I have just been to a works that machines heavy steel rings and vehicle frames. Its automation team turns and loads parts of up to 3.6 t with the hall crane and two slingers, and the machines stand waiting. They want one giant six-axis robot arm, which they will install and look after themselves. Similar plants should bring us to three a year.

What they need:

- Payload 3,600 kg, its centre up to 350 mm from the tool face.
- Wrist centre at least 3.4 m out from the turning axis.
- At least 300 degrees of turn at the base.
- Speed: 18 deg/s at the base, 12 deg/s for the two arm axes and 15 deg/s at the wrist.
- Life: 4,500 hours of motion at full load, about ten years of one shift.
- A power cut must leave the load hanging where it is. If the control fails at full load and speed, the base and arm axes must still come to a stop inside their limits (ISO 10218-1).
- Weight: 32 t at most, with everything that stands on the foundation.
- Foundation: a pad 3.7 m square with M30 anchors cast in, sixteen evenly on a 2,540 mm circle and four at the corners of 2,340 x 2,640 mm.
- Gripper: 160 mm pilot and 315 mm circle, with eleven M20 and one 20 mm dowel.
- Supply: 400 V three-phase, 135 kW for the drives. Cabinets stand apart.
- Grinding dust and coolant mist, 5 to 40 °C.

They will pay about 850,000 euros, so we should build it for 550,000.

On our side: we build heavy robots and our own precision gearboxes. Our mill is too small for the main structures. A floor borer has to be hired by the day, so large set-ups must be few.

---

**What 3.6 t at full stretch asks**

The payload weighs 35.3 kN. Its centre lies 830 mm from the wrist centre: 480 to the tool face and 350 beyond. The bending axis therefore sees 35.3 x 0.83 = 29 kN m, or about 30 with the hand's own weight.

With the arm out to its stops, the payload's centre is 4.65 m from the base axis and tilts it with 164 kN m. The arm's own weight adds an estimated 90. On sixteen anchors at 1.27 m radius, that is 2 x 254 / (16 x 1.27) = 25 kN on the worst one.

**Keeping the elbow drive off the elbow**

The plain layout puts the third axis's drive at the elbow. That gearbox and its three motors weigh 2.17 t, and at 1.92 m they would cost the shoulder another 41 kN m. I use a parallelogram instead. Both drives sit on the shoulder axis, one on each side. One turns the lower arm. The other turns a lever, and a link passes its motion to the forearm's tail. Arm and link are 1,920 mm long, lever and tail 1,820.

The price is a limit between the two axes: the lever must stay 55 to 130 degrees behind the arm. The elbow so never straightens and keeps a bend of at least 41 degrees. Between the stops, reach is 0.40 + √(1.92² + 1.73² + 2 x 1.92 x 1.73 x cos 41°) = 3.82 m. Stopping a runaway needs room ahead of them, so the arm works between 71 and 114 degrees. The bend is then at least 57, and the same sum gives 3.61 m.

**Carrying the arm's own weight**

With the arm level, the shoulder holds payload, forearm and wrist: 7.9 t x 9.81 x 1.92 = 149 kN m. Arm and link bring it to about 176. These masses are estimates. The drive gives 181 lasting and 400 to start and stop. That leaves almost nothing in hand, so it needs help.

A dead weight 2.5 m behind the shoulder would have to be 128 / (9.81 x 2.5) = 5.2 t, which takes my link-by-link sum of 28.9 t past the 32 t limit. A gas cylinder of 140 mm bore at 150 bar pushes with 231 kN. With the arm level its line passes 554 mm from the shoulder, which gives the 128 kN m. Two 160 litre bottles feed it, so a 670 mm stroke displaces only 3% of the gas.

The lever does carry a counterweight, because it already points backward. It weighs 2.7 t at about 2.6 m and offsets 69 kN m of the forearm's load. It is nine plasma-cut plates, each 50 mm thick, bolted in a stack. A cast block would need its own pattern for three pieces a year, so cost decides for plate.

**Six drives from two motor sizes**

Cycloidal reducers from our own works suit the shock and tilt. Every axis but the last has a 4:1 spur stage, with one pinion design in eleven places. Ten motors are 48 N m and two are 190 N m. That keeps spares and cost down.

| Axis | Lasting / peak, kN m | Speed, deg/s |
|---|---|---|
| 1 | 69 / 173 | 20 |
| 2 and 3, each | 181 / 400 | 14 |
| 4 | 29 / 45 | 18 |
| 5 | 29 / 45 | 18 |
| 6 | 6.4 / 12.5 | 40 |

- Axis 1 works against inertia alone. With an estimated 180,000 kg m², reaching 20 deg/s in 0.5 s takes 126 kN m. Its bearings allow 450 kN m of tilt, against 254 at rest. In a runaway stop the brakes of axes 2 and 3 can pass on 2 x 344 = 688, so the bearings need a proven momentary limit above that, or must grow.
- Axis 2 gives (2 x 48 + 190) x 792 x 0.8 = 181 kN m.
- Axis 3 sees 90 kN m from the payload and about 27 from the wrist, less the counterweight's 69.
- Axis 6 bears a load whose centre lies up to 6.4 / 35.3 = 0.18 m off its axis.

**A wrist that is short of room**

One reducer rated 18 kN m, such as that of axis 4, is 660 mm across. The fork's arms are about 560 deep. Two units of 9 kN m, 440 across, go in instead, one in each arm, and a cross shaft drives them from one motor. Each sits on a shim ground to the measured gap, so that bolting up puts no thrust on their bearings.

At 30 kN m and 3 rpm they last 6,000 x (15/3) x (18/30)^(10/3) = 5,500 h, if they share equally. With 53% of the load one unit lasts only 4,500 h, so the sharing must be worked out from the gears' play and the shaft's twist.

**Castings, plate and a hired borer**

At three a year, hollow shapes are sand cast in steel, with draft and machining stock. The wrist body isn't welded, so it can be ductile iron. The fork's side covers are aluminium from one pattern. Most flat parts are plasma or laser cut from S355. Gears and highly loaded pins are 42CrMo4.

Lower arm, lever, link, forearm and base are welded and stress relieved first. Only then are their seats cut, each weldment in one clamping on the floor borer, in line within 0.12 mm. The arm's seams lie in plain plate 60 mm thick. The link is box section. With the lever 130 degrees behind the arm, the drive's peak puts 400 / (1.82 x sin 130°) = 287 kN on its 8,777 mm², or 33 MPa.

**Stopping a runaway**

Every motor has a brake. At axis 2 they hold (2 x 72 + 290) x 792 = 344 kN m, enough even with the gas gone.

Axes 1 to 3 also meet buffers half a degree past their ranges. Each pad sits in a steel tube that folds at about 350 kN over 46 mm, or 16 kJ, and is then renewed. The estimated crash energies are 11 kJ for axis 1 and 13 for axes 2 and 3 together. These count motion only: a drive that still pushes folds the tube fully, and the solid stop behind it takes the rest. On axes 2 and 3 it pushes with 400 / 0.79 = 506 kN, so the tube wouldn't even slow it. So a safety controller in the drives' cabinet, apart from the robot's control, reads two of the three motor encoders on each of these axes. At a set angle it cuts the drives and the brakes' current. The brakes are ordered to bite within 0.25 s of that angle and to bear such stops.

| Limit | Cut, degrees before the buffer | Run in 0.25 s, degrees | Energy, kJ | Brakes and tube can take, kJ |
|---|---|---|---|---|
| Axis 1 | 10.5 | 7.5 | 25 | 33 |
| Axes 2 and 3 together | 8.5 | 5.7 | 44 | 80 |
| Between axes 2 and 3 | 15.5 | 11.4 | 44 | 60 |

The run is at the small motors' top speed of 3,000 rpm: 30 deg/s on axis 1 and 22.7 on axes 2 and 3. The energy grows with its square, and on axes 2 and 3 the sinking load adds 10 kJ. The brakes work over the rest of the way and the fold, with 3 x 72 x 600 = 130 kN m on axis 1 and 344 less the load's 48 on each of the others. The tube adds its 16 kJ. The control's own limits lie a degree inside the set angles, which leaves 308 degrees at the base.

**Cables through a turning base**

Four 34 mm cables rise through a 130 mm tube in axis 1. They hang from a clamp 310 mm above the motor face and lie loose below it. With the clamps 60 mm higher, the lever would clear the cables' arch by only 2 mm once a buffer tube had folded completely. As it is, it clears them by an estimated 35. Even if only the 740 mm straight run twists, 165 degrees is 223 deg/m. The cables are ordered for 360.

Gas hoses run from the bottles to a manifold with safety valve, gauge and pressure switch. The cables of axes 4 to 6 climb inside the lower arm, and two of the three go on through axis 4.

**Building it and getting back in**

1. Weld and machine the base, anchor it, then lower on the axis 1 reducer and turret floor.
2. Stand the near cheek, hang the arm on it and fit its motors, whose brakes then hold it.
3. Slide in the lever, close the far cheek, and pin in the empty gas cylinder.
4. Fit forearm, link and counterweight, then the wrist.
5. Fit bottles and cables, fill with oil and grease, charge the gas, and set each zero with a gauge pin.

The dowels in the cheeks' feet can be drawn, so a cheek and its disc slide off sideways. The elbow and link seals point outward: spent grease leaves and dust stays out.

**Check against the brief**

- Payload: the drives meet it, with 30 kN m at the wrist against 45 to start and stop; see the wrist below. Strength and fatigue of castings and seams must still be worked out.
- Reach: met, 3.61 m against 3.4.
- Base turn: met, 308 degrees to work in against 300, of 330 between the ends of the range.
- Speeds: met, 20, 14 and at least 18 deg/s within the motors' top speeds. At the wrist's full moment 15 deg/s takes 30 x 0.262 / 0.8 = 9.8 kW of a 7.5 kW motor, so its heat over a work cycle must be calculated, then tested.
- Life: 5,500 h calculated for axes 4 and 5 against 4,500, given equal shares; to be tested.
- Holding in a power cut: met by calculation: 344 kN m against at most 176 on axes 2 and 3, 63 against 30 on axes 4 and 5, 17 against 6.4 on axis 6.
- Runaway stop: the stopping distance is met by calculation, with the safety controller, brakes and buffers together; axis 1's bearings stay open; to be tested.
- Weight: specified at 25.5 t. My sum link by link is 28.9 t with the floor plate. Both are under 32, but the larger by less than a tenth, so the gap between them must be cleared up before release; to be weighed.
- Foundation: met, 3.0 x 3.3 m with all twenty anchors.
- Gripper face: met, 160 mm pilot, with eleven M20 and a 20 mm dowel on 315 mm.
- Supply: the motors' rated outputs add up to 10 x 7.5 + 2 x 30 = 135 kW; losses come on top, so the control must cap the draw; to be tested.
- Dust, mist and temperature: the motors' protection class must still be specified; all to be tested.
- Cost: not costed; the sum against 550,000 euros is still to be done. Shared motors and pinions, the plate counterweight, the shared cover pattern and single boring set-ups, five a robot, serve it.

These weak spots stay open:

- Axes 4 and 5 run slightly over their lasting rating at the full moment. If sharing fails its sum, larger reducers must go in on axis 5, with a deeper fork; if heat does, stronger motors must.
- Neither axis 2 nor axis 3 can use its whole range while the other stands still.
- The room for a safe stop leaves the elbow 43 degrees to work in, of 75 between the ends of its range. The buyer must be asked whether that covers their machines.
- The axis 6 motor comes out only with its reducer, 151 kg together; their fitters haven't been asked yet.

design.py (build123d, millimetres) builds the pieces and their assembly, and ends with product, the parts list, where each made piece names the folder of its shop programs. Part 1 of 5:

FILE: design.py
"""Six-axis parallel-link handling robot for 3.6 t: 12 servo motors, 7 RV reducers, counterweight and gas balancer."""

import math
from collections import defaultdict
from contextlib import contextmanager
from functools import cache
from typing import NamedTuple

from build123d import *


# ---------------------------------------------------------------- axes
SHOULDER_AHEAD, SHOULDER_HIGH = 400, 2000
ARM, LEVER = 1920, 1820  # sides of the parallelogram: lower arm and link, lever and tail
FOREARM, FOREARM_RISE = 1710, 275  # elbow to wrist centre, along and across
BASE_TURN, ARM_ANGLE, LEVER_ANGLE, WRIST_BEND = -15, 120, 26.5, -15
# As on any parallel-link arm, axes 2 and 3 limit each other: the lever stays 55 to 130 behind the arm, and a stop lies beyond. Each range stands by itself
ARM_SWING, LEVER_SWING, ELBOW_SWING = (34, 194), (-26, 139), (55, 130)
TURRET_SWING, ROLL_SWING, BEND_SWING, FLANGE_SWING = 165, 360, 120, 360  # each way
PAYLOAD_KG = 3600  # with its centre up to 350 from the flange's face; less, further out

# ---------------------------------------------------------------- shop practice
# Lower arm, lever, link, forearm and base are welded first and stress relieved; only then are their seats cut, in line, out of the castings' stock.
# They are too large for the shop's mill, and go to a hired floor borer, each in one clamping on its rotary table. The programs are written casting by casting
# Their seams are bevelled, welded through and dressed flush, and are drawn as plain faces
# Cap screws are of class 12.9, and are tightened by torque.
DRAFT, LEAD_IN, DRILL_POINT, JIG_DRILL_POINT = 1.5, 1, 140, 118
EDGE_BREAK, ROUGH_BREAK = 0.5, 1  # cut edges that a hand meets are broken: between two cut faces, and beside a cast or plasma-cut one
STOCK, LIGHT_STOCK = 10, 4  # in the bores and on the seats of large steel castings, for their scatter and the weld's; and on lugs, wrist body and covers
FACE_STOCK = 5.5  # on a large casting's outermost faces, which it is set up by
IN_LINE = 0.12  # a weldment's seats lie in a zone this wide: in line with each other, and at the parallelogram's distances from its first axis
PRINT = 80  # how far a core stands out into the sand
PITCH = {3: 0.5, 6: 1, 8: 1.25, 10: 1.5, 12: 1.75, 16: 2, 20: 2.5, 24: 3, 30: 3.5}
CLEARANCE = {3: 3.4, 6: 6.6, 8: 9, 10: 11, 12: 13.5, 16: 17.5, 20: 22, 24: 26, 30: 33}
COUNTERBORE = {8: 15, 10: 18, 12: 20, 16: 26, 20: 33, 24: 40, 30: 48}
HEAD = {3: (5.5, 2.5), 6: (10, 5), 8: (13, 6), 10: (16, 8), 12: (18, 10), 16: (24, 14), 20: (30, 17), 24: (36, 19), 30: (45, 22)}  # ISO 4762: head, key
KEY = {42: (12, 8, 5), 50: (14, 9, 5.5), 55: (16, 10, 6), 90: (25, 14, 9), 140: (36, 20, 12), 190: (45, 25, 15)}  # DIN 6885: width, height, seat in the shaft
CIRCLIP_T, CIRCLIP_LAND = {55: 2, 90: 3, 140: 4, 190: 4}, 12  # DIN 471; a shaft ends at most so far beyond its groove
DOWEL_D, SMALL_DOWEL_D, DOWEL_SLOT = 20, 10, 4
DOWEL_L = {DOWEL_D: 60, SMALL_DOWEL_D: 30}
PULL_DOWEL_L, PULL_DOWEL_OVER, PULL_THREAD = 140, 0.02, (10, 18)  # ISO 8735 m6, upright in the cheeks' feet: once they are drawn, cheek and disc slide off sideways as one
GAUGE_D, GAUGE_DEEP = 10, 12  # each axis has two reamed holes that a gauge pins in line, to set its zero by
PORT_THREAD, NIPPLE_THREAD = 1.5, 1  # pitch of the M20 plugs and fittings, and of the M10 grease nipples
TIGHT, SLIDING = 0.04, 0.04  # interference of a bearing ring, and play of a pilot, on the diameter

# ---------------------------------------------------------------- base
PLATE_X, PLATE_Y, PLATE_T, PLATE_CORNER = 1500, 1650, 20, 330  # half sizes
PLATE_SEAM = 625  # six plates, butt welded
ANCHOR_R, ANCHOR_INSET = 1270, 330
PEDESTAL_R, PEDESTAL_BORE_R, PEDESTAL_TOP = 745, 695, 320
GUSSETS, GUSSET_T, GUSSET_TIP, GUSSET_TOP = 16, 40, 1130, 315
LOW_GUSSET, LOW_GUSSET_TIP, LOW_GUSSET_TOP = 12, 980, 210
INLET_ANGLE, INLET_FACE, INLET_W, INLET_H = 11.25, 775, 140, 150  # two cable inlets on the far side
INLET_PLATE_W, INLET_PLATE_H, INLET_PLATE_T = 230, 200, 10
SOCKET_W, SOCKET_H, SOCKET_PITCH = 36, 100, 90  # four heavy-duty sockets, each keyed in another place

# ---------------------------------------------------------------- end stops: each bears its drive's peak torque, up to 730 kN
# A pad takes a touch at jog speed. In a crash the steel tube round it folds, at 350 kN over 46 mm, and is then renewed:
# that is 16 kJ, against 11 of axis 1 and 13 of axes 2 and 3 together, at full load and speed.
OVERRUN = 0.5  # degrees from the end of a range to its buffer
BUFFER_PAD, BUFFER_STUD = (80, 70), 33
CRUSH_D, CRUSH_L, CRUSH_WALL, CRUSH_FLOOR = 120, 72, 5.5, 8
BUFFER_L, BUFFER_THREAD = CRUSH_FLOOR + BUFFER_PAD[1], BUFFER_STUD - CRUSH_FLOOR + 4
STOP_SIZE, STOP_BUFFER_AT, STOP_SCREWS, STOP_SLOT = (140, 180, 165), 100, (44, 62), 20  # the block sits in a slot, which takes the thrust off its screws
BASE_STOP_R, BASE_STOP_ANGLE, BASE_HORN = 610, 135, (500, 675, 90, 140)  # axis 1: a horn (from, to, thick, high) under the carrier meets a post in the pedestal
CHEEK_STOP_R, STOP_SEAT, STOP_PAD, STOP_RIB = 790, 655, (312, 156), (940, 64)  # axes 2 and 3: a block on each cheek
HORN, HORN_IN, HORN_TOP = ((630, 0), (853, 0), (815, 70), (655, 185), (550, 185)), 715, 615  # the horns on arm and lever that meet it
LONG_HORN = HORN[:3] + ((580, 300), (460, 300))  # the lever's front horn, which has only the hub's thin rim to stand on
ELBOW_STOP_R, ELBOW_STOP_ANGLE = 600, 273.5  # between axes 2 and 3: a block on the lever's hub runs in a notch of the far leg
NOTCH_R, NOTCH_END, NOTCH_END_TO = 330, ((530, 0), (665, 0), (605, 140), (485, 140)), 278

# ---------------------------------------------------------------- motors and the gear stage that all but axis 6 share
MODULE, BACKLASH, PINION_Z, WHEEL_Z, IDLER_Z = 4, 0.3, 21, 84, 54
MOTOR_R = MODULE * (PINION_Z + WHEEL_Z) / 2
PINION_W, WHEEL_W, WASHER_D, WASHER_T = 60, 48, 60, 6
SHAFT_D, SHAFT_NECK, SHAFT_L, PILOT_D = 42, 44, 102, 114.3
SHAFT_KEY_L, WHEEL_KEY_L = 50, 45
HUB_T, HUB_WALL, CHAMBER_R, PILOT_H = 130, 40, 280, 10  # motor face to reducer face, wall under the motors, gear chamber
ROOF_RECESS, ROOF_MARGIN = 9, 20  # over the input shaft, whose end so stays 10 clear of the raw casting
MOTOR_SIDE, MOTOR_L, MOTOR_FLANGE, MOTOR_PCD = 180, 380, 20, 200
BIG_SIDE, BIG_L, BIG_FLANGE, BIG_PCD, BIG_COVER_D = 270, 690, 22, 300, 175
TERMINAL_BOX = (90, 170, 210)
CARRIER_ROWS = ((550, (-19, -9.5, 0, 9.5, 19)), (470, (-11.5, 0, 11.5)), (395, (-7.2, 7.2)))  # one bolt group: radius, angles
POCKET_AT, POCKET_R, POCKET_DEEP, PLUG_R = 440, 130, 80, 470

# ---------------------------------------------------------------- turret
NECK_R, NECK_BOTTOM = 660, 590
NECK_RIBS, NECK_RIB_T, NECK_RIB_FROM, NECK_RIB_TO = 16, 40, 605, 1000  # under the deck: how low they start, and how far out the longest reach
FLOOR_FRONT, FLOOR_REAR, FLOOR_HALF = -820, 780, 800
FLOOR_BOTTOM, DECK_TOP, PAD_TOP, WALL_TOP, FLOOR_WALL, PAD_W, DISH_R = 700, 745, 800, 890, 60, 165, 610
DISC_R, FIELD_R, DISC_HUB_R = 740, 610, 600
DISC_FACE, RIM_FACE, LAP_FACE, CHEEK_FACE = 900, 894, 840, 880  # from the robot's middle plane
CARRIER_FACE = DISC_FACE - HUB_T
EAR_TOP, EAR_R, EAR_FACE, EAR_HOLE = 545, 110, 875, (655, 440, 50)  # lifting ears of the disc
LAP_ROWS, LAP_STEP, LAP_BOLTS, LAP_DOWEL_R = (640, 705), 10, 16, 672  # two rows of M24 grip 550 kN m
CHEEK_FRONT, CHEEK_REAR, CHEEK_BACK, CHEEK_RIB = -570, 685, 830, 50
FOOT_FROM, FOOT_TO, FOOT_T, FOOT_IN = -400, 675, 120, 640  # cheek's inner foot
FOOT_ROWS, FOOT_FIRST, FOOT_PITCH = (690, 770), 90, 68  # twenty M24, most of them close under the wall, stay under their proof load at the drive's peak
PROP_W, PROP_T, PROP_TOP, PROP_BOTTOM, PROP_REACH = 120, 6, -400, -575, 520
PROP_SCREWS = ((-32, -510), (32, -510))
BLANK_SIDE, BLANK_T = 190, 10
BOX_SIZE, BOX_AT, BOX_WALL = (440, 420, 360), (570, -575), 3  # how far it reaches forward, and its lid on top
BOX_FEET, BOX_FOOT_D, BOX_FOOT_T = ((175, 175), (175, -175), (0, -188), (-170, -188)), 32, 9  # steel bosses, over the turret's rear and side wall
BOARD_SIZE, BOARD_AT, BOARD_T, BOARD_POST, BRAKE_PITCH = (250, 120), (-60, 260), 1.6, 12, 40
BOARD_SCREWS = [(x, -54) for x in (-80, 0, 80)] + [(x, 54) for x in (-100, 0, 100)]
BRAKE_ROW, BOARD_INLET, BOARD_OUTLET, BATTERY_PLUG = -53, (-118, 38), (118, 46), (62, 50)  # its terminals and its plug
GLAND_ROWS, TERMINAL_ROW = (55, 140, 250), (50, 260, 50)  # each row of glands leads to a rail of terminals
RAIL, RAIL_L, RAIL_POST, POWER_RAIL_AT = (35, 27, 7.5, 1), 300, 16, 10  # top-hat rail EN 60715; that for 35 mm2 lies on the floor, 200 from the glands and 180 from the rear wall
BATTERY_SIZE, BATTERY_AT, BATTERY_FOOT = (40, 70, 42), (120, 260), (96, 2)  # one D cell in a case with two ears
MANIFOLD_SIZE, MANIFOLD_AT, PORT_PITCH, GALLERY_D = (60, 240, 60), (750, -160), 60, 14

MOTOR_CABLE_D, LARGE_CABLE_D, MAIN_CABLE_D, SENSOR_CABLE_D, HOSE_D = 16, 32, 34, 6, 26
GLAND_D, GLAND_L, GLAND_PITCH = {SENSOR_CABLE_D: 18, MOTOR_CABLE_D: 32, LARGE_CABLE_D: 60, MAIN_CABLE_D: 60}, 24, 46  # M12, M25 and M50
MAIN_CLAMP, ARM_CLAMP, SHORT_CLAMP, SINGLE_CLAMP = (86, 180), (36, 110), (34, 60), (17, 60)  # bore and post of the cable clamps
BASE_CLAMP, BASE_CLAMP_AT, WRIST_CLAMP_AT = (86, 85), (40, 280), (-70, 130)  # with these, axes 1 and 5 have a grip on either side
MAIN_CLAMP_AT, LUG_CLAMP_AT, LEG_CLAMPS_AT = (-225, -345), (0, -250), ((480, 20), (720, 90))
HOUSING_CLAMP_AT, TAIL_CLAMP_AT, FORK_CLAMP_AT, FORK_GLAND_AT, COVER_CLAMP_AT = (-100, 280), (930, 275), 95, (510, -100), (210, -120)
CLAMP_W, CENTRE_CLAMP, CENTRE_CLAMP_HIGH = 30, (86, 110), 310  # on axis 1, over the motor face: the main cables hang from it, clear of the reducer's tube, and arch clear of the lever on a crushed buffer
BRACKET_W, BRACKET_T, BRACKET_BEND_R, BRACKET_END = 80, 10, 15, 25  # its bracket stands between the balancer's lugs
BRACKET_SCREWS, BRACKET_DOWELS, BRACKET_PLAY = (180, 240), (210, 20), 0.5  # from axis 1

BOTTLE_D, BOTTLE_H, BOTTLE_DOME, BOTTLE_KNUCKLE, BOTTLE_WALL, BOTTLE_X = 360, 1890, 110, 82, 10, 520
WING_T, WING_FROM, WING_TOP, STRAP_HIGH, STRAP_D = 50, 290, 1700, 1655, 20
WING_EDGE = ((FLOOR_REAR, 1370), (690, 1430), (750, WING_TOP))
SHELF_T, SHELF_HALF, SHELF_OUT, SHELF_CORNER, RING_HIGH, SHELF_RIB = 20, 228, 410, 170, 910, 230
BALANCER_DROP, BALANCER_AT = 600, 1450  # pins: below the shoulder axis, and along the lower arm
BALANCER_PIN_D, BALANCER_EYE_R, BALANCER_EYE_W, CROSS_TUBE_D = 100, 90, 96, 130
CROSS_TUBE_L = 580  # 10 a side short of the raw bosses in the arm's head
CYLINDER_BORE, CYLINDER_D, ROD_D, BARREL_FROM, BARREL_TO, ROD_L = 140, 180, 90, 130, 1200, 1000
CYLINDER_STROKE = 800  # axis 2 takes 670 of it, from upright to its crushed buffer
BARREL_HEAD, VENT_FROM_HEAD, VENT_BOSS_D = 100, 10, 40  # the rod's side breathes, so that gas that leaks past the piston can't push back on it
LUG_IN, LUG_T, LUG_R, LUG_FOOT, LUG_FOOT_T, LUG_FROM, LUG_TO = 50, 60, 100, 230, 50, -160, 290
LUG_BOLT_AT, LUG_BOLT_PITCH, LUG_DOWELS = (-130, 145), 50, ((-55, 200), (145, 200))  # six M24 a side, which see 110 kN at most
BALANCER_BOSS_R, BALANCER_BOSS_FACE, BALANCER_BOSS_IN, BALANCER_CAP_D, BALANCER_CAP_T, BALANCER_SCREW_R = 110, 490, 300, 200, 20, 78
KEEPER_SCREW_R, PIN_PLAY = 33, 1  # the keeper caps are screwed to the pins too, so that these can't turn in their seats

# ---------------------------------------------------------------- lower arm: x along it, y to the front, z across
ARM_OUTLINE = ((0, 0, 700), (1500, -1765, -1500), (ARM, 0, 255), (1050, -200, 705))
ARM_HALF, ARM_EDGE, ARM_SIDE, ARM_SKIN, LEG_IN = 400, 35, 36, 30, 340
ARM_SEAM = 780  # two legs welded to the head, in plain plate below the skins
ARM_CROTCH, CROTCH_R, MOUTH_R = 915, 130, 70  # where the front and rear skins begin, and how they run out into the sides at either end
ARM_TAPER = 4  # the sides thin down from the legs' thickness at one in so many
ARM_MOUTH = (1570, 1485)  # where the front and rear skins end below the elbow
CASE_FACE, SEAT_R, SEAT_IN, LEG_HOLE_R = 500, 690, 620, 400  # ring that the reducer's case is bolted to
SUPPORT_BEARING, LEG_BOSS_R, LEG_BOSS_IN = (300, 380, 95), 260, 290  # far leg on the lever's hub; the stop between axes 2 and 3 puts up to 920 kN on it
EAR_IN, EAR_BOSS_R, EAR_RING_R, EAR_RING_FACE = 305, 190, 240, 440
# Each ear holds two taper bearings face to face: their thrust and preload close between its shoulder and its cap, and nothing spreads the ears.
ELBOW_BEARING, ELBOW_SEAL, EAR_LIP_D = (160, 240, 51, 38), (180, 210, 15), 194
ELBOW_CAP_D, ELBOW_CAP_T, ELBOW_CAP_PCD = 440, 30, 366
ELBOW_PRESS = 0.08  # of the pins in the housing

# ---------------------------------------------------------------- lever and counterweight: x along it, y up, z across
LEVER_OUTLINE = ((790, -425, 60), (1665, -305, -80), (1905, -190, 175), (2605, -210, 25), (2594, -147, 25), (2105, -112, -95), (LEVER, 0, 165), (790, -10, 60))
LEVER_ROOM = ((800, -415, 35), (1665, -305, -110), (1905, -190, 145), (1990, 330, 30), (1500, 330, 30), (1440, 130, -40), (800, -18, 35))
LEVER_HALF, LEVER_WALL, LEVER_EDGE = 320, 30, 10
LEVER_NECK, LEVER_NECK_WALL = ((LEVER + 20, -20, 110), (2030, -190, 150)), 70  # the side walls are thicker from the bosses to the counterweight's seat
LEVER_SEAM = 1040  # hub, root and beam are welded
HUB_IN, HUB_OUT = 420, 480
HUB_OUTLINE = ((0, 0, SEAT_R), (865, -440, 50), (865, 50, 50))
LEVER_BOSS_R, LEVER_BOSS_FACE, LEVER_BOSS_IN, LEVER_CAP_D, LEVER_CAP_PCD = 180, 345, 220, 365, 290
SEAT_AT, SEAT_TILT = (2174, -215), 10
WEIGHT_L, WEIGHT_HALF, WEIGHT_T, WEIGHT_PLATES, WEIGHT_REAR_R, WEIGHT_FRONT_R = 930, 470, 50, 9, 300, 30
WEIGHT_NOTCH, WEIGHT_BOLTS, WEIGHT_EYE = (200, 160), ((70, 240), (360, 240)), (430, 0)
WEIGHT_FRONT, WEIGHT_THREAD = -20, 66  # the screws keep 35 to 58 of thread, as the plates' thickness varies

# ---------------------------------------------------------------- link and its two pivots
LINK_DEEP, LINK_HALF, LINK_WALL, LINK_EYE_R, LINK_NECK = 160, 125, 12, 150, 260
LINK_BEARING, LINK_SEAL, LINK_SHOULDER = (140, 210, 45, 34), (170, 210, 15), 58
LINK_PIN_HALF, CAP_T, PIN_SCREW_R = 320, 30, 48
CAP_SCREWS, PIN_SCREWS = 8, 4  # of the link's and the balancer's caps: round the rim, and into the pin
CONE_SPACER = (140.2, 158)  # between the two cones, so that the caps' screws clamp these and not the rollers

# ---------------------------------------------------------------- elbow housing and tail: x toward the tail, y up, z across
HOUSING_TOP, HOUSING_WALL = 565, 30
HOUSING_ROWS = ((-700, 290, 270), (-465, 290, 270), (-40, 290, 90), (460, 290, 90), (900, 430, 90), (1150, 430, 90))  # x, half width, top radius
HOUSING_OUTLINE = ((-850, 220, 50), (-500, 110, -60), (0, 0, 175), (170, -20, 140), (650, -1290, -1200), (1300, -195, 50), (1300, 700, 50), (-850, 700, 50))
NOSE_REAR, HOUSING_SEAM = HOUSING_ROWS[0][0], HOUSING_ROWS[3][0] - 10  # housing and tail are welded
NOSE_R, NOSE_CHAMBER_R = 330, 275
COLLAR_IN, COLLAR_R, COLLAR_T, COLLAR_CONE = 250, 336, 50, ((280, 120), (120, 150))  # the housing's front flange, and its blend: radius, and how far behind the nose
NOSE_SPIGOT_D, NOSE_SPIGOT_H, COLLAR_LIP, NOSE_BOLT_R = 640, 8, 6, 300  # the nose is piloted in it, on fifteen M20 that the reducer covers
WINDOW_FROM, WINDOW_TO, WINDOW_HALF = 630, 1060, 175
ELBOW_BOSS_R, ELBOW_BOSS_FACE, ELBOW_BOSS_IN = 125, 295, 170
FLANGE_FROM, FLANGE_TO, FLANGE_LOW, FLANGE_HIGH, FLANGE_HALF, EYE_BOLT_Z = 1100, 1150, -185, 620, 440, 370
TAIL_HALF, TAIL_WALL, TAIL_FLOOR_TO, TAIL_RIB_T, TAIL_RIB_FACE = 290, 36, 1430, 36, 372
TAIL_BOSS_R, TAIL_BOSS_FACE, TAIL_BOSS_IN, TAIL_CAP_D, TAIL_CAP_PCD = 160, 385, 235, 300, 250

# ---------------------------------------------------------------- wrist: x from the wrist centre toward the elbow, y up, z along axis 5
FORK_HALF, FORK_GAP, FORK_TIP_R, FORK_ROOT_HALF, FORK_EDGE = 350, 200, 272, 285, 14
FORK_REAR, FORK_BODY_TO, FORK_FLANGE_R, FORK_BACK_T, FORK_SKIN, FORK_NOTCH = 680, 605, 322, 55, 32, 395
FORK_FLOOR, FORK_POCKET_R, FORK_ROOM_TO, FORK_ROOM_R = 290, 227, 575, 190  # gear pockets and motor chamber
FORK_RECESS = (130, 45)  # half width and depth: it thins the far arm's root, which would freeze last
IDLER_AT = MODULE * (WHEEL_Z + IDLER_Z) / 2
WRIST_MOTOR_AT = IDLER_AT + MODULE * (IDLER_Z + PINION_Z) / 2
CROSS_BEARING, IDLER_W, IDLER_HUB_D = (50, 90, 20), 52, 62
MOTOR_PLATE, MOTOR_PLATE_T, MOTOR_PLATE_SCREWS = (212, 320, 45), 20, (50, 142)  # it shuts the motor's window with a land all round
NIPPLES_AT, NIPPLES_OUT = (40, 400), 318  # grease goes into each gear pocket at one end and out at the other
COVER_R, COVER_TO, COVER_LIP, COVER_LIP_T, COVER_H, COVER_WALL, COVER_EDGE = 254, 580, 27, 12, 80, 10, 22
COVER_CORNER, COVER_REAR_R, COVER_SCREW_IN = (482, 180, 70), 600, 12
COVER_BOSS_R, COVER_BOSS_FROM = 38, 52  # inside, for the seal on the reducer's tube
WRIST_R, WRIST_NOSE_R, WRIST_FRONT = 205, 185, 250
WRIST_HALF, WRIST_WALL, WRIST_RECESS_R, WRIST_SHIM_T = 150, 42, 200, 5  # the nose is cut back round the axis 5 reducers
HATCH_AT, HATCH_FACE, HATCH_SIDE, HATCH_T, HAND_HOLE = 20, 208, 170, 6, 120  # over the plug of the axis 6 motor
TOOL_D, TOOL_T, TOOL_PCD, TOOL_PILOT_D, TOOL_PILOT_DEEP = 370, 70, 315, 160, 15


class Reducer(NamedTuple):
    """An RV reducer. z runs from the face of the carrier's input flange into the unit. Its inside is."""

    name: str
    kg: int
    height: float
    carrier_r: float
    race: float  # section of the main bearings
    case: tuple  # (radius, z) down the outside
    reach: float  # far face of the carrier
    pins: int
    pin_d: float
    throw: float
    cranks: int
    crank_r: float
    journal: float  # radius of a crank
    roller: float
    sun: int
    planet: int
    post: tuple  # radius, width, angle
    shaft_d: float
    shaft_bore: float
    wheel_gap: float
    tube: tuple = ()  # outside, inside, how far it stands out

    @property
    def ratio(self):
        return self.pins * self.planet / self.sun


RV1 = Reducer("Axis 1", 2700, 260, 640, 42, ((690, 10), (690, 60), (750, 60), (750, 270), (690, 270), (690, 280)), 300, 80, 22, 4.6, 4, 300, 39, 18, 32, 60, (470, 170, 24), 190, 144, 25, (140, 130, 140))
RV2 = Reducer("Shoulder", 1900, 265, 585, 40, ((635, 15), (635, 230), (680, 230), (680, 270)), 265, 90, 20, 4.2, 4, 300, 39, 18, 25, 55, (440, 150, 22), 140, 104, 25)
RV4 = Reducer("Axis 4", 330, 170, 245, 28, ((275, -8), (275, 0), (330, 0), (330, 170)), 200, 116, 8, 1.4, 3, 144, 24, 9, 25, 47, (180, 70, 34), 90, 64, 30, (60, 54, 140))
RV5 = Reducer("Axis 5", 155, 178, 168, 22, ((220, 0), (220, 39), (192, 39), (192, 178)), 184, 140, 5, 0.8, 3, 100, 20, 8, 33, 52, (112, 72, 34), 55, 38, 8, (36, 31, 80))
RV6 = Reducer("Axis 6", 105, 150, 135, 24, ((185, 10), (185, 160), (150, 160), (150, 180)), 150, 80, 5, 1.1, 3, 74, 16, 6, 20, 60, (98, 34, 30), 60, 0, 0)
# kN m: the rated torque, for 6000 h at 15 rpm, and the tilt that the main bearings allow. A unit bears 2.5 times its rating to start and stop, and 5 times for a moment.
# The full payload, held level, asks 30 of axis 4 and 15 of each axis 5 unit: at their 3 rpm they last 5500 h under it. It tilts axis 6 with 18 and axis 4 with 68.
RATINGS = {RV1: (190, 450), RV2: (160, 350), RV4: (18, 100), RV5: (9, 35), RV6: (5, 30)}
RATED_RPM, LIFE_EXPONENT, START_STOP = 15, 10 / 3, 2.5  # the life falls with the speed, and with this power of the torque
ON_ROLLERS = (RV4, RV5, RV6)  # their main bearings have taper rollers, the others balls
CASE_BOLT_R = {RV1: 718, RV2: 657, RV4: 302, RV5: 206, RV6: 167}
CASE_BOLTS = {RV1: 24, RV2: 24, RV4: 20, RV5: 24, RV6: 20}
# Friction alone holds the peak torque at each output: 101 kN m on axis 4, 97 on axis 5 and 32 on axis 6; the dowels clock them.
OUTPUT_ROWS = {RV4: ((150, (-33.75, -11.25, 11.25, 33.75)),), RV5: ((132, (-17, 0, 17)), (95, (0,))), RV6: ((108, (-19, 0, 19)),)}  # one bolt group: radius, angles
OUTPUT_DOWEL_R, OUTPUT_PILOT_D, OUTPUT_PILOT_H = {RV4: 195, RV5: 144, RV6: 75}, 120, 6
TUBE_MOUTH_R = (4, 20)  # the cable tube of axis 1 is rounded and polished at its upper and lower mouth
BASE_GAUGE_ANGLE, BASE_DRAIN_ANGLE, SHOULDER_GAUGE_R = 172.5, 127.5, 622

UP, DOWN = (0, 0, 1), (0, 0, -1)
LOW = (Align.CENTER, Align.CENTER, Align.MIN)
SLOPE = math.tan(math.radians(DRAFT))


# ================================================================ sketches, drafted bodies and holes
def polar(r, angle):
    return r * math.cos(math.radians(angle)), r * math.sin(math.radians(angle))


def ring(r, angles, z=0, centre=(0, 0)):
    return [(centre[0] + polar(r, a)[0], centre[1] + polar(r, a)[1], z) for a in angles]


def evenly(count, first=0):
    return [first + 360 * k / count for k in range(count)]


def corners(x, y, z=0, centre=(0, 0)):
    return [(centre[0] + i * x, centre[1] + j * y, z) for i, j in ((1, 1), (-1, 1), (-1, -1), (1, -1))]


def belt(circles, inset=0):
    """The outline that runs anticlockwise round circles (x, y, r); r < 0 is a hollow curve, r = 0 a corner."""
    circles = [(Vector(x, y), r - inset) for x, y, r in circles]
    normals = []
    for (a, ra), (b, rb) in zip(circles, circles[1:] + circles[:1]):
        way = math.atan2((b - a).Y, (b - a).X) - math.acos((ra - rb) / (b - a).length)
        normals.append(Vector(math.cos(way), math.sin(way)))
    edges = []
    for k, (c, r) in enumerate(circles):
        before, after = normals[k - 1], normals[k]
        if r and (before - after).length > 1e-6:
            edges.append(Edge.make_tangent_arc(c + before * r, Vector(-before.Y, before.X), c + after * r))
        ahead, r_ahead = circles[(k + 1) % len(circles)]
        edges.append(Edge.make_line(c + after * r, ahead + after * r_ahead))
    return Face(Wire(edges))


def disc(r, x=0, y=0):
    return Face(Wire.make_circle(r, Plane(origin=(x, y, 0))))


def oblong(x0, x1, y0, y1, r=0):
    return belt([(x0 + r, y0 + r, r), (x1 - r, y0 + r, r), (x1 - r, y1 - r, r), (x0 + r, y1 - r, r)])


def outline(points):
    return belt([(x, y, 0) for x, y in points])


def drafted(face, z0, z1, edge=0, bevel=0):
    """A prism that narrows by the draft from z0 toward z1, where its edge is rounded or bevelled."""
    with BuildPart() as prism:
        extrude(face, abs(z1 - z0) - bevel, dir=UP, taper=DRAFT)
        if edge:
            fillet(prism.edges().group_by(Axis.Z)[-1], edge)
        if bevel:
            extrude(prism.faces().sort_by(Axis.Z)[-1], bevel, dir=UP, taper=45)
    return Pos(0, 0, z0) * (prism.part if z1 > z0 else prism.part.mirror(Plane.XY))


def parted(face, half, edge=0, far=None, bevel=0):
    """A prism with draft both ways from its parting at z = 0."""
    return drafted(face, 0, half, edge, bevel) + drafted(face, 0, -(far or half), edge, bevel)


def block(face, z0, z1):
    return Pos(0, 0, z0) * Solid.extrude(face, (0, 0, z1 - z0))


def revolved(profile):
    """A round body about z from its (radius, z) profile."""
    return Solid.revolve(Face(Wire.make_polygon([(r, 0, z) for r, z in profile])), 360, Axis.Z)


def tube(inside, outside, z0, z1):
    return revolved([(inside / 2, z0), (outside / 2, z0), (outside / 2, z1), (inside / 2, z1)])


class Rim(NamedTuple):
    """The edge of a round cast boss, where it is faced."""

    at: tuple
    r: float
    out: tuple = UP

    def mirrored(self):
        return Rim((*self.at[:2], -self.at[2]), self.r, (0, 0, -self.out[2]))

    def chamfer(self):
        """What breaking it takes away."""
        r, c = self.r, ROUGH_BREAK
        return Plane(self.at, z_dir=self.out).location * revolved([(r - 2 * c, c), (r + c, -2 * c), (r + c, c)])


def between(x0, x1):
    return block(oblong(x0, x1, -2000, 2000), -1000, 1000)


def both_sides(shape):
    return [shape, shape.mirror(Plane.XY)]


class Holes(NamedTuple):
    """Like holes: their mouths, and the way that points out of the metal."""

    kind: str  # drilled, tapped, reamed or bored
    out: tuple
    at: list
    d: float
    depth: float
    size: float = 0  # of the screw that passes
    sink: float = 0  # depth of its counterbore
    pitch: float = 0
    in_jig: bool = False  # where the reamer goes down to the drill's point
    edge: float = 0  # how far the mouth's edge is broken

    @property
    def drill(self):
        return {"tapped": round((self.d - self.pitch) * 4 + 0.01) / 4, "reamed": self.d - 0.5}.get(self.kind, self.d)

    @property
    def drill_depth(self):
        return self.depth + {"tapped": 3 * self.pitch, "reamed": 0 if self.in_jig else 3}.get(self.kind, 0)

    @property
    def point(self):
        return self.drill / 2 / math.tan(math.radians((JIG_DRILL_POINT if self.in_jig else DRILL_POINT) / 2)) if self.drill <= 25 else 0

    @property
    def mouth(self):
        return COUNTERBORE[self.size] if self.sink else self.d

    def broken(self, edge=EDGE_BREAK):
        return self._replace(edge=edge)

    def from_below(self):
        """The other mouths of holes through a plate that lies on z = 0."""
        return self._replace(out=DOWN, at=[(x, y, 0) for x, y, _ in self.at])

    def mirrored(self, axis=2):
        flip = lambda v: tuple(-c if k == axis else c for k, c in enumerate(v))
        return self._replace(out=flip(self.out), at=[flip(p) for p in self.at])


def screw_holes(size, out, at, through, sink=0):
    return Holes("drilled", out, at, CLEARANCE[size], through + 1, size, sink)


def tapped(size, out, at, depth, pitch=0, sink=0):
    return Holes("tapped", out, at, size, depth, size if sink else 0, sink, pitch or PITCH[size])


def dowel_holes(out, at, depth=0, d=DOWEL_D):
    return Holes("reamed", out, at, d, depth or DOWEL_L[d] / 2 + 1)


def dowel_slot(holes):
    """The last of these dowels lies in a radial slot, so that its distance from the pilot or the first dowel is free."""
    x, y, z = holes.at[-1]
    slot = belt([(s * DOWEL_SLOT / 2, 0, holes.d / 2) for s in (-1, 1)])
    return Plane((x, y, z), (x, y, 0), holes.out).location * block(slot, -holes.depth, 0)


def gauge_hole(out, at, depth=GAUGE_DEEP, in_jig=False):
    return Holes("reamed", out, at, GAUGE_D, depth, in_jig=in_jig)


def oil_port(out, at, through):
    """A spot-faced thread for a plug, and the passage behind it."""
    return [tapped(20, out, at, 19, PORT_THREAD, sink=2), Holes("drilled", out, at, 12, through + 2)]


def grease_port(out, at, through):
    return [tapped(10, out, at, 8, NIPPLE_THREAD), Holes("drilled", out, at, 8, through + 2)]


def radial(r, angle, z):
    """The way out, and the mouth, of a hole in a round wall."""
    return (*polar(1, angle), 0), ring(r, [angle], z)


def bore(d, out, at, depth):
    return Holes("bored", out, at, d, depth)


def cutters(*patterns):
    """What the holes take away."""
    solids = []
    for h in patterns:
        r, above = h.d / 2, 2 * LIGHT_STOCK
        if h.kind == "bored":
            profile = [(0, 0), (r + LEAD_IN, 0), (r, -LEAD_IN), (r, -h.depth), (0, -h.depth)]
        else:
            seat = COUNTERBORE[h.size] / 2 if h.sink else 0
            rim = [(0, 0), (h.mouth / 2 + h.edge, 0), (h.mouth / 2, -h.edge)] if h.edge else [(0, above), (seat, above)] if seat else [(0, 0), (r, 0)]
            profile = rim + [(seat, -h.sink), (r, -h.sink)] * bool(seat)
            profile += [(r, -h.depth)] + [(h.drill / 2, -h.depth)] * (h.drill < h.d) + [(h.drill / 2, -h.drill_depth)] * (h.drill_depth > h.depth) + [(0, -h.drill_depth - h.point)]
        solid = revolved(profile)
        solids += [Plane(origin=p, z_dir=h.out).location * solid for p in h.at]
    return solids


def threads(*patterns):
    return [{"male": False, "d": h.d, "pitch": h.pitch, "from": list(p), "to": list(Vector(p) - Vector(h.out) * h.depth)} for h in patterns if h.kind == "tapped" for p in h.at]


def cut(*shapes):
    for shape in shapes:
        add(shape, mode=Mode.SUBTRACT)


def drill(patterns):
    if patterns:
        cut(cutters(*patterns))


# ================================================================ RV reducers
class Layers(NamedTuple):
    planet: tuple
    first: float  # inner face of the input flange
    discs: tuple
    disc_w: float
    second: float  # inner face of the carrier's plate


def layers(u):
    h = u.height
    return Layers((round(0.07 * h), round(0.2 * h)), round(0.36 * h), (round(0.37 * h), round(0.54 * h)), round(0.16 * h), round(0.71 * h))


def seal_bore(u):
    return u.carrier_r + round(0.6 * u.race)


def pin_circle(u):
    return u.carrier_r - round(0.15 * u.race)


def lobe_phase(u):
    """A quarter of a lobe: turned over, the first disc then serves as the second."""
    return -90 / (u.pins - 1)


def crank_angles(u):
    return evenly(u.cranks, 45 if u.cranks == 4 else 0)


def posts(u, play=0):
    r, w, span = u.post
    with BuildSketch() as sketch:
        for a in crank_angles(u):
            SlotArc(Edge.make_circle(r, start_angle=a + 180 / u.cranks - span / 2, end_angle=a + 180 / u.cranks + span / 2), w + 2 * play)
    return sketch.sketch.faces()


def carrier_bolts(z, turn=0, rows=CARRIER_ROWS):
    return [p for r, angles in rows for group in evenly(4, turn) for p in ring(r, [group + a for a in angles], z)]


def case_bolts(u, z, turn=0, centre=(0, 0)):
    return ring(CASE_BOLT_R[u], evenly(CASE_BOLTS[u], turn), z, centre)


def case_dowels(u, z, turn=0):
    return ring(CASE_BOLT_R[u], evenly(2, turn + 180 / CASE_BOLTS[u]), z)


def wrist_case_bolts(u, z):
    return case_bolts(u, z, 180 / CASE_BOLTS[u])


def wrist_case_dowel(u, out, z):
    return dowel_holes(out, [(-CASE_BOLT_R[u], 0, z)], d=SMALL_DOWEL_D)


def output_bolts(u, z):
    groups = evenly(4) if u is RV4 else evenly(3, 60)
    return [p for r, angles in OUTPUT_ROWS[u] for group in groups for p in ring(r, [group + a for a in angles], z)]


def case_port(u, r, angle, z):
    return oil_port(*radial(r, angle, z), r - seal_bore(u))


BASE_CASE_TURN = 360 / CASE_BOLTS[RV1]  # the case lies upside down, and so its dowels meet the pedestal's
CASE_SCREWS = {
    RV1: screw_holes(24, DOWN, case_bolts(RV1, 60), 210, 26),
    RV2: screw_holes(20, DOWN, case_bolts(RV2, 230), 40),
    RV4: screw_holes(16, UP, wrist_case_bolts(RV4, 170), 170),
    RV5: screw_holes(12, DOWN, wrist_case_bolts(RV5, 0), RV5.case[1][1], 13),
    RV6: screw_holes(12, DOWN, wrist_case_bolts(RV6, 10), 150, 13),
}
CASE_DOWELS = {
    RV1: dowel_holes(UP, case_dowels(RV1, 270)), RV2: dowel_holes(UP, case_dowels(RV2, 270)),
    RV4: wrist_case_dowel(RV4, DOWN, 0), RV5: wrist_case_dowel(RV5, UP, RV5.case[1][1]), RV6: wrist_case_dowel(RV6, UP, RV6.case[1][1]),
}
CASE_PORTS = {  # the drains of axes 1 to 3, the way out for the grease of axis 4, and in and out for that of axis 6
    RV1: case_port(RV1, 750, BASE_CASE_TURN - BASE_DRAIN_ANGLE, 243),
    RV2: case_port(RV2, 635, 180 / CASE_BOLTS[RV2], 46),
    RV4: case_port(RV4, 330, 270, 25),
    RV5: [],
    RV6: [h for angle in (90, 270) for h in grease_port(*radial(185, angle, 80), 185 - pin_circle(RV6))],
}
CASE_GAUGES = {
    RV1: [gauge_hole(DOWN, ring(CASE_BOLT_R[RV1], [BASE_CASE_TURN - BASE_GAUGE_ANGLE], 60))],
    RV2: [gauge_hole(DOWN, ring(SHOULDER_GAUGE_R, [180], 15))],
    RV4: [gauge_hole(*radial(330, 0, 150))], RV5: [], RV6: [gauge_hole(*radial(185, 0, 25))],
}
CASE_HOLES = {u: [CASE_SCREWS[u], CASE_DOWELS[u], *CASE_PORTS[u], *CASE_GAUGES[u]] for u in CASE_SCREWS}
CASE_HOLES[RV6].append(tapped(12, UP, ring(MOTOR_PCD / 2, evenly(4, 45), 180), 21))
THROUGH_BOLTS = screw_holes(20, DOWN, output_bolts(RV5, 0), RV5.reach, 21)
OUTPUT_DOWELS = {
    RV4: dowel_holes(UP, [(0, -OUTPUT_DOWEL_R[RV4], RV4.reach)]), RV5: dowel_holes(UP, [(OUTPUT_DOWEL_R[RV5], 0, RV5.reach)]), RV6: dowel_holes(DOWN, [(-OUTPUT_DOWEL_R[RV6], 0, 0)]),
}
BASE_STOP = Rot(0, 0, BASE_STOP_ANGLE) * Pos(BASE_STOP_R, 0, RV1.reach)
BASE_BUFFERS = [tapped(16, tuple(Vector(0, s).rotate(Axis.Z, BASE_STOP_ANGLE)), [tuple((BASE_STOP * Pos(0, s * BASE_HORN[2] / 2, BASE_HORN[3] / 2)).position)], BUFFER_THREAD) for s in (1, -1)]
FLANGE_HOLES = {
    RV1: [tapped(30, DOWN, carrier_bolts(0, rows=CARRIER_ROWS[:1]), 50)], RV2: [tapped(30, DOWN, carrier_bolts(0), 50)],
    RV4: [], RV5: [THROUGH_BOLTS], RV6: [tapped(20, DOWN, output_bolts(RV6, 0), 34), OUTPUT_DOWELS[RV6]],
}
CARRIER_HOLES = {RV1: BASE_BUFFERS, RV2: [], RV4: [tapped(24, UP, output_bolts(RV4, RV4.reach), 42), OUTPUT_DOWELS[RV4]], RV5: [THROUGH_BOLTS, OUTPUT_DOWELS[RV5]], RV6: []}


def make_reducer_case(u):
    """The pin housing with its ring of pins."""
    at, wall, land = layers(u), seal_bore(u), pin_circle(u)
    z0, z1 = u.case[0][1], u.case[-1][1]
    end = [(PILOT_D / 2, z1), (PILOT_D / 2, u.height + 2), (wall, u.height + 2)] if u is RV6 else [(wall, z1)]
    with BuildPart() as case:
        add(revolved([*u.case, *end, (wall, at.second), (land, at.second), (land, at.first), (wall, at.first), (wall, z0)]))
        drill(CASE_HOLES[u])
        cut(dowel_slot(CASE_DOWELS[u]))
        with Locations((0, 0, at.first + 0.5)), PolarLocations(land, u.pins, lobe_phase(u)):
            Cylinder(u.pin_d / 2, at.second - at.first - 1, align=LOW)
    return case.part


def carrier_plate(u, z0, z1, seat, cranks, shaft):
    """A round plate with the seats of a main bearing, the crank bearings and an input bearing."""
    at = layers(u)
    with BuildPart() as plate:
        add(tube(u.shaft_d + 2, 2 * u.carrier_r, z0, z1))
        cut(tube(2 * (seal_bore(u) - u.race), 2 * seal_bore(u), *seat), tube(0, u.shaft_d + 2 * u.roller, *shaft))
        with Locations(*ring(u.crank_r, crank_angles(u), cranks[0])):
            Cylinder(u.journal + u.roller, cranks[1] - cranks[0], align=LOW, mode=Mode.SUBTRACT)
    return plate.part


def make_reducer_flange(u):
    """The input half of the carrier, with the planets' chamber."""
    at, sun = layers(u), u.crank_r * u.sun / (u.sun + u.planet)
    inner = (at.first - at.disc_w + 2, at.first)
    with BuildPart() as flange:
        add(carrier_plate(u, 0, at.first, (at.first - u.race, at.first), inner, inner))
        with Locations((0, 0, at.planet[0] - 1)):
            Cylinder(sun + 3, at.planet[1] - at.planet[0] + 2, align=LOW, mode=Mode.SUBTRACT)
            with Locations(*ring(u.crank_r, crank_angles(u))):
                Cylinder(u.crank_r - sun + 2, at.planet[1] - at.planet[0] + 2, align=LOW, mode=Mode.SUBTRACT)
                Cylinder(u.journal + 1, at.first, align=LOW, mode=Mode.SUBTRACT)
        if u in (RV1, RV2):
            add(tube(2 * CHAMBER_R - 30, 2 * CHAMBER_R - 0.1, -PILOT_H, 0))
        if u is RV6:
            add(tube(0, OUTPUT_PILOT_D - 0.05, -OUTPUT_PILOT_H, at.planet[0] - 1))
            cut(dowel_slot(OUTPUT_DOWELS[u]))
        drill(FLANGE_HOLES[u])
    return flange.part


def make_reducer_carrier(u):
    """The far half of the carrier, with the posts that pass through the discs and the cable tube."""
    at = layers(u)
    inner = (at.second, at.second + at.disc_w - 2)
    with BuildPart() as carrier:
        add(carrier_plate(u, at.second, u.reach, (at.second, at.second + u.race), inner, inner))
        add([block(post, at.first, at.second) for post in posts(u)])
        if u is not RV6:
            add(tube(u.tube[1] if u.tube else 0, u.shaft_d + 4, inner[1] + 2, u.reach))
        if u.tube:
            add(tube(u.tube[1], u.tube[0], -u.tube[2], u.reach))
        if u in (RV1, RV2):
            cut(tube(u.shaft_d + 80, 2 * (u.carrier_r - 150), inner[1] + 8, u.reach))
        if u in (RV4, RV5):
            add(tube(u.tube[1], OUTPUT_PILOT_D - 0.05, u.reach, u.reach + OUTPUT_PILOT_H))
            cut(dowel_slot(OUTPUT_DOWELS[u]))
        if u is RV1:
            for end, r in zip((0, -1), TUBE_MOUTH_R):
                fillet(carrier.edges().filter_by(GeomType.CIRCLE).group_by(Axis.Z)[end].sort_by(SortBy.RADIUS)[0], r)
            inner, outer, thick, high = BASE_HORN
            add(BASE_STOP * block(oblong(inner - BASE_STOP_R, outer - BASE_STOP_R, -thick / 2, thick / 2, 4), 0, high))
        drill(CARRIER_HOLES[u])
    return carrier.part


def make_reducer_disc(u):
    """A cycloid disc: one lobe fewer than there are pins."""
    at, r, n, points = layers(u), pin_circle(u), u.pins, []
    for t in evenly(8 * (n - 1)):
        centre = Vector(*polar(r, t)) - Vector(*polar(u.throw, n * t))
        normal = (Vector(*polar(r, t)) - Vector(*polar(n * u.throw, n * t))).normalized()
        points.append((centre - normal * (0.56 * u.pin_d + 0.1)).rotate(Axis.Z, lobe_phase(u)))
    windows = [disc(u.shaft_d / 2 + u.throw + 2), *posts(u, u.throw + 1)]
    windows += [disc(u.journal + u.throw + u.roller + 0.05, x, y) for x, y, _ in ring(u.crank_r, crank_angles(u))]
    return block(Face(Wire.make_polygon(points), [w.outer_wire() for w in windows]), -at.disc_w / 2, at.disc_w / 2)


def make_reducer_crank(u):
    at = layers(u)
    with BuildPart() as crank:
        add(tube(0, 2 * u.journal - 0.1, at.planet[0], at.second + at.disc_w - 2.1))
        with Locations((u.throw, 0, at.discs[0]), (-u.throw, 0, at.discs[1])):
            Cylinder(u.journal + u.throw, at.disc_w, align=LOW)
    return crank.part


def make_reducer_planet(u):
    """Drawn at its pitch circle."""
    at = layers(u)
    return tube(2 * u.journal - 0.1, 2 * u.crank_r * u.planet / (u.sun + u.planet) - 0.5, *at.planet)

def make_reducer_input(u):
    """The sun gear on its shaft: a keyed seat for the wheel, or on axis 6 a socket for the motor."""
    at, face = layers(u), -u.wheel_gap - WHEEL_W
    with BuildPart() as shaft:
        add(tube(u.shaft_bore, 2 * u.crank_r * u.sun / (u.sun + u.planet) - 0.5, *at.planet))
        if u is RV6:
            mouth = u.case[-1][1] - SHAFT_NECK
            add([tube(0, u.shaft_d / 2, at.planet[0] - 0.95, at.planet[1] + 2), tube(0, u.shaft_d - 0.1, at.planet[1] + 2, mouth)])
            cut(Pos(0, 0, mouth - PINION_W) * keyed_bore(SHAFT_D, PINION_W))
        else:
            add([tube(u.shaft_bore, u.shaft_d - 0.04, face - CIRCLIP_T[u.shaft_d] - min(0.08 * u.shaft_d, CIRCLIP_LAND), at.second + at.disc_w - 2), tube(u.shaft_bore, u.shaft_d + 12, -u.wheel_gap, -2)])
            cut(tube(u.shaft_d - 4, u.shaft_d + 1, face - CIRCLIP_T[u.shaft_d] - 0.15, face), key_seat(u.shaft_d, face + WHEEL_W / 2, WHEEL_KEY_L))
    return shaft.part


def race(inside, outside, width, rollers):
    """A row of balls or taper rollers between two rings, as one body."""
    deep = (outside - inside) / 2
    with BuildPart() as bearing:
        with BuildSketch(Plane.XZ), Locations((inside / 2 + deep / 2, width / 2)):
            with Locations((-0.37 * deep, 0), (0.37 * deep, 0)):
                Rectangle(0.26 * deep, width)
            if rollers:
                Rectangle(0.45 * deep, 0.65 * deep, rotation=-30)
            else:
                RegularPolygon(0.29 * deep, 8, major_radius=False, rotation=22.5)
        revolve(axis=Axis.Z)
    return bearing.part


def make_reducer_main_bearing(u):
    return race(2 * (seal_bore(u) - u.race) + 0.1, 2 * seal_bore(u), u.race - 0.05, u in ON_ROLLERS)


def make_reducer_seal(u):
    return make_seal(2 * u.carrier_r, 2 * seal_bore(u), round(u.race / 2))


def make_reducer_crank_bearing(u):
    at = layers(u)
    return tube(2 * u.journal, 2 * (u.journal + u.roller), 0, at.disc_w - 2)


def make_reducer_eccentric_bearing(u):
    at = layers(u)
    return tube(2 * (u.journal + u.throw), 2 * (u.journal + u.throw + u.roller), 0, at.disc_w)


def make_reducer_input_bearing(u):
    at = layers(u)
    return tube(u.shaft_d + 0.04, u.shaft_d + 2 * u.roller, 0, at.disc_w - 2)


# ================================================================ motors: flange face at z = 0, shaft toward -z
def chamfered_square(side, corner):
    h = side / 2
    return outline([tuple(Vector(x, y).rotate(Axis.Z, a))[:2] for a in evenly(4) for x, y in ((h, corner - h), (h, h - corner))])


def motor_screws(big, z=0, centre=(0, 0), turn=0):
    return ring((BIG_PCD if big else MOTOR_PCD) / 2, evenly(4, 45 + turn), z, centre)


MOTOR_HOLES = {False: screw_holes(12, UP, motor_screws(False, MOTOR_FLANGE), MOTOR_FLANGE), True: screw_holes(16, UP, motor_screws(True, BIG_FLANGE), BIG_FLANGE)}
MOTOR_PLUG = (MOTOR_SIDE / 2 + 14, 0, MOTOR_L - 100)
BIG_GLAND = (BIG_SIDE / 2 + TERMINAL_BOX[0] / 2, -TERMINAL_BOX[1] / 2 - 30, BIG_L - 150)
ROTOR = {False: (104, 40, 270), True: (170, 60, 520)}  # diameter, from, to; brake and encoder lie behind it


def motor_inside(big, gap=0):
    d, z0, z1 = ROTOR[big]
    return [tube(0, 50 + gap / 5, -SHAFT_NECK, z1 + 60 + gap / 5), tube(0, d + 2 * gap, z0 - gap, z1 + gap), tube(0, d + 20 + gap, z1 + 25 - gap / 2, z1 + 35 + gap / 2)]


def make_motor():
    with BuildPart() as motor:
        add(block(chamfered_square(MOTOR_SIDE, 14), 0, MOTOR_FLANGE))
        add(block(chamfered_square(MOTOR_SIDE - 10, 48), MOTOR_FLANGE, MOTOR_L - 170))
        add(block(chamfered_square(MOTOR_SIDE - 4, 51), MOTOR_L - 170, MOTOR_L - 30))
        add(drafted(disc(MOTOR_SIDE / 2 - 8), MOTOR_L - 30, MOTOR_L, bevel=5))
        add(tube(0, PILOT_D - 0.03, -4, 0))
        with Locations(MOTOR_PLUG):  # one keyed angle plug for power, brake and encoder
            Cylinder(13, 40, align=LOW)
            with Locations((-4, 0, 36)):
                Box(36, 30, 28, align=LOW)
        cut(*motor_inside(False, 1))
        drill([MOTOR_HOLES[False]])
    return motor.part


def make_big_motor():
    with BuildPart() as motor:
        add(block(chamfered_square(BIG_SIDE, 22), 0, BIG_L))
        cut([Rot(0, 0, a) * block(oblong(BIG_PCD / 2 - 15, BIG_SIDE, -80, 80), BIG_FLANGE, 230) for a in evenly(4, 45)])
        cut([Pos(*p) * tube(0, 26, BIG_FLANGE, BIG_L) for p in motor_screws(True)])  # ways for the screws
        cut([Rot(0, 0, a) * block(oblong(BIG_SIDE / 2 - 5, BIG_SIDE, y - 6, y + 6), 60, BIG_L - 270) for a in evenly(4) for y in (-36, 0, 36)])  # cooling grooves
        add(tube(0, PILOT_D - 0.03, -4, 0))
        with Locations((BIG_GLAND[0], 0, BIG_GLAND[2])):
            box = Box(*TERMINAL_BOX, mode=Mode.PRIVATE)
        add(box.fillet(10, box.edges().filter_by(Axis.X)))
        with Locations(Plane.XZ), Locations((BIG_GLAND[0], BIG_GLAND[2])):
            Cylinder(26, -2 * BIG_GLAND[1])  # a gland at either end, one of them blind
        cut(*motor_inside(True, 1))
        drill([MOTOR_HOLES[True]])
    return motor.part


def make_big_motor_cover():
    return drafted(disc(BIG_COVER_D / 2), BIG_L, BIG_L + 14, 6)


SHAFT_END = tapped(12, DOWN, [(0, 0, -SHAFT_L)], 28)


def make_rotor(big):
    with BuildPart() as rotor:
        add(motor_inside(big))
        add(tube(0, SHAFT_D - 0.02, -SHAFT_L, 0))
        cut(key_seat(SHAFT_D, -(SHAFT_NECK + SHAFT_L) / 2, SHAFT_KEY_L))
        drill([SHAFT_END])
    return rotor.part


# ================================================================ standard parts
def make_screw(size, length):
    head, key = HEAD[size]
    with BuildPart() as screw:
        add(revolved([(0, -length), (size / 2 - 0.6, -length), (size / 2, 0.6 - length), (size / 2, 0), (head / 2, 0), (head / 2, 0.9 * size), (head / 2 - 0.1 * size, size), (0, size)]))
        with BuildSketch(Plane.XY.offset(size)):
            RegularPolygon(key / 2, 6, major_radius=False)
        extrude(amount=-0.55 * size, mode=Mode.SUBTRACT)
    return screw.part


def hexagon(across, z0, z1):
    return block(outline([polar(across / math.sqrt(3), a) for a in evenly(6)]), z0, z1)


def make_nut():
    return hexagon(30, 0, 18) + tube(0, 28, 18, 24) - tube(0, 20, 0, 24)


def make_dowel(d, length=0):
    r, end, length = d / 2, d / 10, length or DOWEL_L[d]
    return revolved([(0, 0), (r - end, 0), (r, end), (r, length - end), (r - end, length), (0, length)])


DRAW_THREAD = tapped(PULL_THREAD[0], UP, [(0, 0, PULL_DOWEL_L)], PULL_THREAD[1])


def make_pull_dowel():
    with BuildPart() as dowel:
        add(make_dowel(DOWEL_D + PULL_DOWEL_OVER, PULL_DOWEL_L))
        drill([DRAW_THREAD])
    return dowel.part


def make_key(shaft_d, length):
    """Lies in its seat on +x of a shaft along z, about z = 0. The wheels' short keys have square ends, so that the whole flank bears."""
    w, h, seat = KEY[shaft_d]
    with BuildPart() as key:
        with BuildSketch(Plane.YZ.offset(shaft_d / 2 - seat)):
            if length == WHEEL_KEY_L:
                Rectangle(w, length)
            else:
                SlotOverall(length, w, rotation=90)
        extrude(amount=h)
    return key.part


def key_seat(shaft_d, z, length):
    return Pos(0, 0, z) * make_key(shaft_d, length)


def keyway_top(d):
    return d / 2 + KEY[d][1] - KEY[d][2] + 0.3


def keyed_bore(d, length):
    return tube(0, d, 0, length) + block(oblong(0, keyway_top(d), -KEY[d][0] / 2, KEY[d][0] / 2), 0, length)


def make_circlip(d):
    return block(disc(0.57 * d + 1, 1) - disc(d / 2 - 2) - oblong(-d, 0, -3, 3), -CIRCLIP_T[d], 0)


def make_seal(d, outside, w):
    """A lip seal: its back on z = 0."""
    r, h = d / 2, (outside - d) / 2
    return revolved([(r + 0.2 * w, 0), (r + h, 0), (r + h, w), (r + 0.75 * h, w), (r + 0.75 * h, 0.3 * w), (r + 0.3 * w, 0.3 * w), (r + 0.3 * w, 0.95 * w), (r, 0.72 * w)])


def make_taper_cup(size):
    """Its back lies on z = 0."""
    d, outside, _, w = size
    r, deep = outside / 2, (outside - d) / 2
    return revolved([(r - 0.36 * deep, 0), (r - 1, 0), (r, 1), (r, w), (r - 0.12 * deep, w)])


def make_taper_cone(size):
    """With rollers and cage; its back lies on z = the bearing's width."""
    d, outside, t, w = size
    r, deep = d / 2, (outside - d) / 2
    track = lambda z: outside / 2 - deep * (0.36 - 0.24 * z / w) - 0.04
    return revolved([(r, 1), (r + 1, 0), (r + 0.25 * deep, 0), (r + 0.25 * deep, 0.14 * t), (track(0.1 * t), 0.1 * t), (track(0.97 * w), 0.97 * w), (r + 0.45 * deep, 0.86 * t), (r + 0.45 * deep, t), (r + 1, t), (r, t - 1)])


def make_ball_bearing_ring(size, outer):
    """A sealed ball bearing; the balls go with the inner ring."""
    d, outside, w = size
    deep = (outside - d) / 2
    balls = lambda r: revolved([(d / 2 + deep / 2 + x, w / 2 + z) for x, z, _ in ring(r, evenly(8, 22.5))])
    if outer:
        return tube(outside - 0.56 * deep, outside, 0, w) - balls(0.32 * deep + 0.04)
    return tube(d, d + 0.56 * deep, 0, w) + balls(0.32 * deep)


def make_roller_bearing_ring(size, outer):
    """Two full rows of rollers, which go with the inner ring, either side of the outer ring's rib."""
    d, outside, w = size
    deep = (outside - d) / 2
    rows = lambda play: [tube(d + 0.5 * deep, outside - 0.5 * deep + 2 * play, a * w - play, b * w + play) for a, b in ((0.12, 0.45), (0.55, 0.88))]
    if outer:
        return tube(outside - 0.7 * deep, outside, 0, w) - rows(0.04)
    return tube(d, d + 0.7 * deep, 0, w) + rows(0)


def make_buffer():
    r, high = BUFFER_PAD[0] / 2, BUFFER_PAD[1]
    return revolved([(0, -BUFFER_STUD), (8, -BUFFER_STUD), (8, 0), (r, 0), (r, high - 5), (r - 5, high), (0, high)])


def make_eye_bolt():
    with BuildPart() as eye:
        add([tube(0, 24, -36, 0), tube(0, 40, 0, 16)])
        with Locations((0, 0, 48)):
            Torus(35, 10, rotation=(90, 0, 0))
    return eye.part


def make_plug():
    with BuildPart() as plug:
        add([tube(0, 20, -14, 0), tube(0, 26, 0, 4)])
        cut(hexagon(10, -4, 4))
    return plug.part


def make_vent_plug():
    with BuildPart() as plug:
        add([tube(0, 20, -14, 0), hexagon(27, 0, 10), tube(0, 24, 10, 18)])
        cut(tube(0, 6, -14, 12))
    return plug.part


def make_grease_nipple():
    with BuildPart() as nipple:
        add([tube(0, 10, -5.5, 0), hexagon(11, 0, 3), revolved([(0, 3), (3, 3), (2.45, 4.4), (2.45, 5.8), (3.25, 6.8), (3.25, 7.9), (1.6, 10.5), (0, 10.5)])])
        cut(tube(0, 2.5, -5.5, 3))
    return nipple.part


def make_grease_relief():
    with BuildPart() as relief:
        add([tube(0, 10, -5.5, 0), hexagon(11, 0, 5), tube(0, 7, 5, 8)])
        cut(tube(0, 4, -5.5, 4))
    return relief.part


def make_cable_gland():
    with BuildPart() as gland:
        add([tube(0, 25, -8, 0), hexagon(29, 0, 17), tube(0, 27, 17, 27)])
        cut(tube(0, MOTOR_CABLE_D + 1, -8, 27))
    return gland.part


def make_hose_fitting():
    with BuildPart() as fitting:
        add([tube(10, 20, -14, 0), hexagon(30, 0, 14), tube(10, 34, 14, 60)])
        cut(tube(0, 10, -14, 60))
    return fitting.part


def make_charging_valve():
    with BuildPart() as valve:
        add([tube(0, 20, -14, 0), hexagon(27, 0, 14), tube(0, 18, 14, 48)])
        cut(tube(0, 4, -14, 30))
    return valve.part


def make_relief_valve():
    with BuildPart() as valve:
        add([tube(0, 20, -14, 0), hexagon(27, 0, 16), tube(0, 26, 16, 70)])
        cut(tube(0, 8, -14, 14))
        with Locations(Plane.XZ), Locations((0, 28)):
            Hole(4)  # where it blows off
    return valve.part


SWITCH_PLUG = (-26, 0, 48)


def make_pressure_switch():
    with BuildPart() as switch:
        add([tube(0, 20, -14, 0), hexagon(27, 0, 14), tube(0, 26, 14, 60), Pos(SWITCH_PLUG) * along_x(tube(0, 14, 0, 20))])
        cut(tube(0, 4, -14, 10))
    return switch.part


def make_earth_stud():
    with BuildPart() as stud:
        add([tube(0, 8, -9, 32), hexagon(13, 0, 7), tube(0, 16, 7, 10), hexagon(13, 10, 17)])
    return stud.part
